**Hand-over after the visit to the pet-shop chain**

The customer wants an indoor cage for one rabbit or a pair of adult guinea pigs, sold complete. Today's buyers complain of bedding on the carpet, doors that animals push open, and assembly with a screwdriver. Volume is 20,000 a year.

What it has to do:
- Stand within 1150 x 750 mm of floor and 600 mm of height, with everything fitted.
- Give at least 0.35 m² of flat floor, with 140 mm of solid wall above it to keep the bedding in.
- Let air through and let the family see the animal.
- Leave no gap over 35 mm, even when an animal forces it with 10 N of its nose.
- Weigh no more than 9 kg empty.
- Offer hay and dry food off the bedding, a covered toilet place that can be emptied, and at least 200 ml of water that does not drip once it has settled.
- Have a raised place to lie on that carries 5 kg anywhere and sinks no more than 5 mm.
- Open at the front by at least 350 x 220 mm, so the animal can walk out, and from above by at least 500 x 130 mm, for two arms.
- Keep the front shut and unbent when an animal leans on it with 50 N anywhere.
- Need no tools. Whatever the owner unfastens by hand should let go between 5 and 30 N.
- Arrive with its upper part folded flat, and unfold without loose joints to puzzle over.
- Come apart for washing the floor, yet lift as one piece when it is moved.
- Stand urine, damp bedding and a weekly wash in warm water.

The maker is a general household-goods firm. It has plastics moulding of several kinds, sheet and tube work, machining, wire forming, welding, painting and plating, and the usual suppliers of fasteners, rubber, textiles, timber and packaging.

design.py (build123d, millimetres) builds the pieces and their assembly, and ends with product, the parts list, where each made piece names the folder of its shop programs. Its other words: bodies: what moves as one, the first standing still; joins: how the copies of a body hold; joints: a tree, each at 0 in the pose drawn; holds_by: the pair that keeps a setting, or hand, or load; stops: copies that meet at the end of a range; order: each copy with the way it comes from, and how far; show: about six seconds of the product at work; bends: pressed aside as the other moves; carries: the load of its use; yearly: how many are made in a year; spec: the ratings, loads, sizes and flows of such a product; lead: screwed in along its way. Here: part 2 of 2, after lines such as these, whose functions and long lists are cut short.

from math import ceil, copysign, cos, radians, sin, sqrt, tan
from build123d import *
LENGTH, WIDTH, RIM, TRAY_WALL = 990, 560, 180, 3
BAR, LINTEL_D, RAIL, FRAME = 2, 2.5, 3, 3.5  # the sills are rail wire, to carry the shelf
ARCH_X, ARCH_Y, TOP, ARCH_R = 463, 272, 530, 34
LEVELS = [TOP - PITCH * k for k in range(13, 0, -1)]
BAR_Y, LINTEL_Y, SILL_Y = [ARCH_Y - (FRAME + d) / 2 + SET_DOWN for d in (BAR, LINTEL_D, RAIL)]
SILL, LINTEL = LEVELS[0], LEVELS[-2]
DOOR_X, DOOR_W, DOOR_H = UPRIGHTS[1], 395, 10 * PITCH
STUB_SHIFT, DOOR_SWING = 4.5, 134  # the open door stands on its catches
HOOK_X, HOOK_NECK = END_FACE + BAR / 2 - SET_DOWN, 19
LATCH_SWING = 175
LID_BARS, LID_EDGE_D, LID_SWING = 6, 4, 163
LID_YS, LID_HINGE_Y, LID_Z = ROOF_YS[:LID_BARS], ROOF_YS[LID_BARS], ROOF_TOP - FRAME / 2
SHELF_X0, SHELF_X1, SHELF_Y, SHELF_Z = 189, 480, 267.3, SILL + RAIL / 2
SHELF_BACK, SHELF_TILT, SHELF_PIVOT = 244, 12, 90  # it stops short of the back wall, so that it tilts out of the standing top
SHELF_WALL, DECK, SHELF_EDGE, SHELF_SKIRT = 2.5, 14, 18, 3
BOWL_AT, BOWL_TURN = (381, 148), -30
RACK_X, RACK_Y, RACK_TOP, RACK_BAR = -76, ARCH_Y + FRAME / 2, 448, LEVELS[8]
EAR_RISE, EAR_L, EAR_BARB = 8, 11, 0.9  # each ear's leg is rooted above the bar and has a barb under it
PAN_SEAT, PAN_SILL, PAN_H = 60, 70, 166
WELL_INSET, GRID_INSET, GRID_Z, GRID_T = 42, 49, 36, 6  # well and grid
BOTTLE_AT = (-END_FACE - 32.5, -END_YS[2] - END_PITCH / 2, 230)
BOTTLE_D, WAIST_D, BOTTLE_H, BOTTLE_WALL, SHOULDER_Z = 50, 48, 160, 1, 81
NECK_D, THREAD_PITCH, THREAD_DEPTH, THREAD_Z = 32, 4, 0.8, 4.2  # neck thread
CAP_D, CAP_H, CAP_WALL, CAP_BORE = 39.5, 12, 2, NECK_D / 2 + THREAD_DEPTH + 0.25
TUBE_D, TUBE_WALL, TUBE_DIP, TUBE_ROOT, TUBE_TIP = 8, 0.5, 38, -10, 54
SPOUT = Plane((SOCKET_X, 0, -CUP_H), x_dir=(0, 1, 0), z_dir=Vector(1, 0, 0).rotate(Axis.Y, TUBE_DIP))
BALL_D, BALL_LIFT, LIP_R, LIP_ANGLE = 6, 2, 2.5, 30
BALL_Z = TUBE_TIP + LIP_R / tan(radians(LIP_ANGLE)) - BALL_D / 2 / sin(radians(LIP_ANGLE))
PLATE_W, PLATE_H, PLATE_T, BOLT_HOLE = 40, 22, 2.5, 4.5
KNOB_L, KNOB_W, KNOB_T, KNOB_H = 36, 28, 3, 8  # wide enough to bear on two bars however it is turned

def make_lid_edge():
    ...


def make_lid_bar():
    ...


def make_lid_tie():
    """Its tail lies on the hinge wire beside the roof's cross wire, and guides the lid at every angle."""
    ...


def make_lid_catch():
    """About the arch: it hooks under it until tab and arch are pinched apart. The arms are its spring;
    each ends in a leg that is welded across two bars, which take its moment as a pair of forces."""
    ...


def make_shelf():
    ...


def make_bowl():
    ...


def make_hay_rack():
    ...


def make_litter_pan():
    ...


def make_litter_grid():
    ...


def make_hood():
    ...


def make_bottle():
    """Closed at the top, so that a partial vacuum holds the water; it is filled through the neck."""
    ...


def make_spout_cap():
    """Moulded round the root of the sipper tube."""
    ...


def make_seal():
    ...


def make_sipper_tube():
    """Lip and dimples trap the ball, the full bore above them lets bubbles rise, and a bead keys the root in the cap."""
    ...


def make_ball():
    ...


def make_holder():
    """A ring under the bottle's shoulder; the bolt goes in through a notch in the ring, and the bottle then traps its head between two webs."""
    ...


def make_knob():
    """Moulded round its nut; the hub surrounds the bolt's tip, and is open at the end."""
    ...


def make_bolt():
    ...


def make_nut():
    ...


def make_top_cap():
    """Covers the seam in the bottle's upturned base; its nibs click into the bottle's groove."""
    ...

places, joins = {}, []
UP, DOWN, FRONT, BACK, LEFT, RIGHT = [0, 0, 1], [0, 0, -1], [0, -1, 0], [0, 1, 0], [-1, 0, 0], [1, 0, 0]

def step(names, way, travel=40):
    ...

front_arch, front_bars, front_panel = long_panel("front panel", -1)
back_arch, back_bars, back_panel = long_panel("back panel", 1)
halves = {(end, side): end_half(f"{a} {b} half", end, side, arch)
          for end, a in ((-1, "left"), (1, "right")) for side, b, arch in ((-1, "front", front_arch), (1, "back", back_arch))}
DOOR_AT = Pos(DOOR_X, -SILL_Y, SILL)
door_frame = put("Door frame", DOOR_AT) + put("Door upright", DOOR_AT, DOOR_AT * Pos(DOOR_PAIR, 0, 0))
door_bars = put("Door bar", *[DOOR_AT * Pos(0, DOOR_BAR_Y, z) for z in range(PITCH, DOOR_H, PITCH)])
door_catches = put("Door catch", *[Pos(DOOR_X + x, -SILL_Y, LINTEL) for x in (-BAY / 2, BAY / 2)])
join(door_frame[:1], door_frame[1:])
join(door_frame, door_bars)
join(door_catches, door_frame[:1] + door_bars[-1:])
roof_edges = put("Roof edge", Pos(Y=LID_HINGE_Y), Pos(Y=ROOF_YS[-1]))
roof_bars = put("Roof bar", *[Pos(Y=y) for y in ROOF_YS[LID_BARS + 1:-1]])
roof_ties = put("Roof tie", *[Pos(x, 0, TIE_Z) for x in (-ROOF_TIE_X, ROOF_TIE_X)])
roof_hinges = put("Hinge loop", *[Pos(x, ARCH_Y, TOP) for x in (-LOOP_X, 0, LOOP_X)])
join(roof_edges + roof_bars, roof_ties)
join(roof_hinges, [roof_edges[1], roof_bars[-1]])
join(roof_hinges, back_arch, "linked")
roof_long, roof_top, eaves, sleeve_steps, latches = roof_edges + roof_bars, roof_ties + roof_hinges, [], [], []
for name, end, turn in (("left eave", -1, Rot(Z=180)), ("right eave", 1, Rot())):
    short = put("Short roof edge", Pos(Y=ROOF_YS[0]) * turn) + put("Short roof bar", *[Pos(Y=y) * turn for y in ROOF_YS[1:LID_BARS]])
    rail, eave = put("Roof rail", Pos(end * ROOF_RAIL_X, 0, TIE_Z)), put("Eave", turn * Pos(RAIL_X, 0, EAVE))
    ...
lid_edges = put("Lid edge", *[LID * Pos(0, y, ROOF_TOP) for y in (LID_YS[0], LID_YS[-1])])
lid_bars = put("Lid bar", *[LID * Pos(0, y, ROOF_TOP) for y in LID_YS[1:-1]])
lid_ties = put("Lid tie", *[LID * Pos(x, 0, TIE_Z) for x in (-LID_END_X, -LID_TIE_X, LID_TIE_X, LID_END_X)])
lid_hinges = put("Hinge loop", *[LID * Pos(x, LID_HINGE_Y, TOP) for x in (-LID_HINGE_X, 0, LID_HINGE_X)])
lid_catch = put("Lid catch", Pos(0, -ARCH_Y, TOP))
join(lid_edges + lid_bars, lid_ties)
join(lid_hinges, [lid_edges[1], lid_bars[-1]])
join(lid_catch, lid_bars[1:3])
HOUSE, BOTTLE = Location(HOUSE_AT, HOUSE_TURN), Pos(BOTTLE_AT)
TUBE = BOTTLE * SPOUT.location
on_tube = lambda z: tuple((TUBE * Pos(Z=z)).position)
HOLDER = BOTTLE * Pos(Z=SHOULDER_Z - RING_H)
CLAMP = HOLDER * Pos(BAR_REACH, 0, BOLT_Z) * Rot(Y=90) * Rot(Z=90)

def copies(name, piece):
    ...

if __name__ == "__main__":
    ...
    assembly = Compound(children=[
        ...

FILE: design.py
        *copies("Lid edge", make_lid_edge()),  # Lid edge
        *copies("Lid bar", make_lid_bar()),  # Lid bar
        *copies("Lid tie", make_lid_tie()),  # Lid tie
        *copies("Lid catch", make_lid_catch()),  # Lid catch
        Pos(Z=SHELF_Z) * make_shelf(),  # Shelf-1
        Location((*BOWL_AT, SHELF_Z + DECK), BOWL_TURN) * make_bowl(),  # Bowl-1

        Plane((RACK_X, RACK_Y, RACK_TOP), (-1, 0, 0), (0, 1, 0)).location * make_hay_rack(),  # Hay rack-1
        HOUSE * make_litter_pan(),  # Litter pan-1
        HOUSE * Pos(Z=GRID_Z) * make_litter_grid(),  # Litter grid-1
        HOUSE * Pos(Z=PAN_SEAT) * make_hood(),  # Hood-1
        BOTTLE * make_bottle(),  # Bottle-1
        BOTTLE * make_top_cap(),  # Top cap-1
        BOTTLE * make_spout_cap(),  # Spout cap-1
        BOTTLE * make_seal(),  # Seal-1
        TUBE * make_sipper_tube(),  # Sipper tube-1
        TUBE * Pos(Z=BALL_Z) * make_ball(),  # Ball-1
        HOLDER * make_holder(),  # Holder-1
        CLAMP * Pos(Z=-PLATE_T) * Rot(X=180) * Rot(Z=30) * make_bolt(),  # Bolt-1
        CLAMP * Pos(Z=BAR) * make_knob(),  # Knob-1
        CLAMP * Pos(Z=BAR + KNOB_T) * make_nut(),  # Nut-1
    ])


def made(name, material, finish, **more):
    return {name: {"folder": name.lower().replace(" ", "_"), "material": material, "finish": finish, **more}}


STEEL = "structural steel S355"
STAINLESS = "stainless steel 304"  # catch and latches are hard-drawn, to about 1200 MPa
SILVER, GREY, BLUE = "#b9b8bd paint", "#9d9ba0 plastic", "#2f74e0 plastic"
SHUT_AFTER_FITTING = ["Door frame", "Door upright", "Corner hook", "Hinge loop"]
pieces = {}
for name in places:
    pieces |= made(name, STEEL, SILVER, set=name in SHUT_AFTER_FITTING)
pieces["Sill bar"]["folder"] = "foot_wire"
pieces["Lintel bar"]["flexible"] = True  # it gives as the door's catches pass
pieces |= made("Lid catch", STAINLESS, SILVER, flexible=True)  # it gives most of the hook's depth, and the arch between the ties the rest
pieces |= made("Tray latch", STAINLESS, "stainless steel", flexible=True)
pieces |= made("Sleeve clip", "galvanised steel DX51D", "zinc steel", set=True)
for name in ("Tray", "Shelf"):
    pieces |= made(name, "PP", GREY)
for name in ("Bowl", "Hay rack", "Litter pan", "Litter grid", "Top cap", "Spout cap", "Holder", "Knob"):
    pieces |= made(name, "PP", BLUE)
pieces |= made("Hood", "PP", "clear") | made("Bottle", "HDPE", "clear") | made("Seal", "silicone", "white rubber")
pieces |= made("Sipper tube", STAINLESS, "stainless steel", set=True)
pieces |= {name: {"bought": size, "material": STAINLESS} for name, size in (("Ball", f"BALL {BALL_D}"), ("Bolt", "ISO4017 M4x12"), ("Nut", "ISO4032 M4"))}

UP_SPOUT = tuple(-SPOUT.z_dir)
door, lid = door_frame + door_bars + door_catches, lid_edges + lid_bars + lid_ties + lid_hinges + lid_catch
group = lambda name, *steps: {"group": name, "steps": list(steps)}
swung = lambda name, at, axis, angle, *path: {"put": [name], "turn": {"at": tuple(at), "axis": axis, "angle": angle}, "path": path}
hooked = lambda end, side: {"put": ["@" + halves[end, side][3]["group"]], "path": [[0, side * FRAME, 0], [0, side * WIDTH / 2, 0]]}

product = {
    "name": "Rabbit cage",
    "yearly": 20000,
    "pieces": pieces,
    "bodies": {"frame": ["Tray-1"], "door": door, "lid": lid, "left latch": latches[:1], "right latch": latches[1:], "ball": ["Ball-1"]},
    "joins": joins + [
        *[[arch, "Tray-1", "rests"] for arch in front_arch + back_arch],
        ["Shelf-1", front_bars[0], "snap"], ["Bowl-1", "Shelf-1", "rests"],
        ["Hay rack-1", back_bars[LEVELS.index(RACK_BAR)], "snap"],
        ["Litter pan-1", "Tray-1", "rests"], ["Litter grid-1", "Litter pan-1", "rests"], ["Hood-1", "Litter pan-1", "snap"],
        ["Bottle-1", "Holder-1", "snap"], ["Top cap-1", "Bottle-1", "snap"], ["Spout cap-1", "Sipper tube-1", "overmould"], ["Knob-1", "Nut-1", "overmould"]],
    "joints": [
        {"name": "door", "type": "hinge", "on": "frame", "moves": "door", "at": [DOOR_X, -SILL_Y, SILL], "axis": RIGHT, "range": [0, DOOR_SWING],
         "holds_by": [door_catches[0], front_bars[1]]},
        {"name": "lid", "type": "hinge", "on": "frame", "moves": "lid", "at": [0, LID_HINGE_Y, LID_Z], "axis": LEFT, "range": [0, LID_SWING],
         "holds_by": [lid_catch[0], front_arch[0]]},
        *[{"name": name, "type": "hinge", "on": "frame", "moves": name, "at": [end * HOOK_X, 0, SILL], "axis": [0, -end, 0], "range": [0, LATCH_SWING],
           "holds_by": [latch, "Tray-1"]} for name, end, latch in zip(("left latch", "right latch"), (-1, 1), latches)],
        {"name": "valve", "type": "slide", "on": "frame", "moves": "ball", "at": on_tube(BALL_Z), "axis": UP_SPOUT,
         "range": [0, BALL_LIFT], "holds_by": "load"}],
    "stops": [{"joint": "door", "at": 0, "between": [door_frame[0], "Door stop-1"]},
              {"joint": "lid", "at": 0, "between": [lid_ties[0], front_arch[0]]}, {"joint": "lid", "at": LID_SWING, "between": [lid_ties[1], roof_bars[0]]}],
    "bends": [*[[front_bars[1], catch] for catch in door_catches], [lid_catch[0], front_arch[0]], *[[latch, "Tray-1"] for latch in latches]],
    # The works hooks the coated panels together and pinches their eyes shut; the owner unfolds the top and fits the rest by hand
    "order": [
        {"put": ["Tray-1"]}, step(["Litter pan-1"], UP, 200), step(["Litter grid-1"], UP, 200), step(["Hood-1"], UP, 200),
        front_panel, back_panel, *[made_half[3] for made_half in halves.values()],
        group("door", {"put": door_frame[:1]}, step(door_frame[1:], FRONT), step(door_bars, BACK), step(door_catches, FRONT)),
        *eaves, group("roof", {"put": roof_long}, step(roof_top, UP), step(["@left eave"], LEFT), step(["@right eave"], RIGHT)),
        group("lid", {"put": lid_edges + lid_bars}, step(lid_ties + lid_hinges, UP), step(lid_catch, UP)),
        group("back wall", {"put": ["@back panel"]}, hooked(-1, 1), hooked(1, 1)),
        group("valve", {"put": ["Ball-1"]}, step(["Sipper tube-1"], UP_SPOUT, 80)),
        group("spout", {"put": ["@valve"]}, step(["Spout cap-1"], UP_SPOUT), step(["Seal-1"], UP)),
        group("drinker", {"put": ["Holder-1"]}, {"put": ["Bolt-1"], "path": [[-18, 0, 0], [0, 0, 20]]}, step(["Bottle-1"], UP, 100),
              {**step(["@spout"], DOWN, CAP_H), "lead": THREAD_PITCH, "at": BOTTLE_AT}),
        group("wing nut", {"put": ["Nut-1"]}, step(["Knob-1"], LEFT)),  # moulded on, then screwed on
        group("top", {"put": ["@front panel"]}, hooked(-1, -1), hooked(1, -1),
              swung("@door", DOOR_AT.position, RIGHT, 90, [0, 9, 0], [0, 0, -12], [0, -40, 0]), step(["@back wall"], BACK, 300), *sleeve_steps,
              swung("@roof", (0, ARCH_Y, TOP), LEFT, 90, [0, 0, -9], [0, 80, 0]),
              swung("@lid", (0, LID_HINGE_Y, LID_Z), LEFT, 90, [0, 0, -9], [0, 10, 0], [0, 0, 40]),
              swung("Shelf-1", (0, SILL_Y, SILL - SHELF_PIVOT), LEFT, SHELF_TILT, [0, -25, 11], [0, 0, -60], [0, 3, 0], [0, 0, -150]),
              {"put": ["Bowl-1"], "path": [[0, 0, 10], [-LENGTH / 3, 0, 0], [0, 0, -200]]},
              step(["@drinker"], UP_SPOUT, 80), {"put": ["@wing nut"], "path": [[80, 0, 0], [0, 0, -200]]}),
        step(["@top"], UP, 120),
        *[swung(latch, (end * HOOK_X, 0, SILL), [0, -end, 0], 30, [-6 * end, 0, 10], [40 * end, 0, 0]) for end, latch in zip((-1, 1), latches)],
        {"put": ["Hay rack-1"], "path": [[0, 0, EAR_L + 0.5], [0, 40, 0]]}, step(["Top cap-1"], UP)],
    "show": [{"move": {"door": DOOR_SWING}, "seconds": 1.5}, {"move": {"lid": LID_SWING}, "seconds": 1.5},
             {"move": {"lid": 0}, "seconds": 1.5}, {"move": {"door": 0}, "seconds": 1.5}],
    "carries": [{"on": ["Shelf-1"], "newtons": 50}],
    "spec": {"size": [1046, 673, 537], "grams": 7500,
             "loads": [{"on": door_frame[1], "newtons": 50, "way": FRONT}],  # the animal's paws spread it over the door's bars
             "flows": [{"of": "water", "bar": 0.02, "open": {"valve": BALL_LIFT}, "shut": {"valve": 0},
                        "in": tuple((BOTTLE * Pos(Z=SHOULDER_Z)).position), "out": on_tube(TUBE_TIP + 2)}]},
}
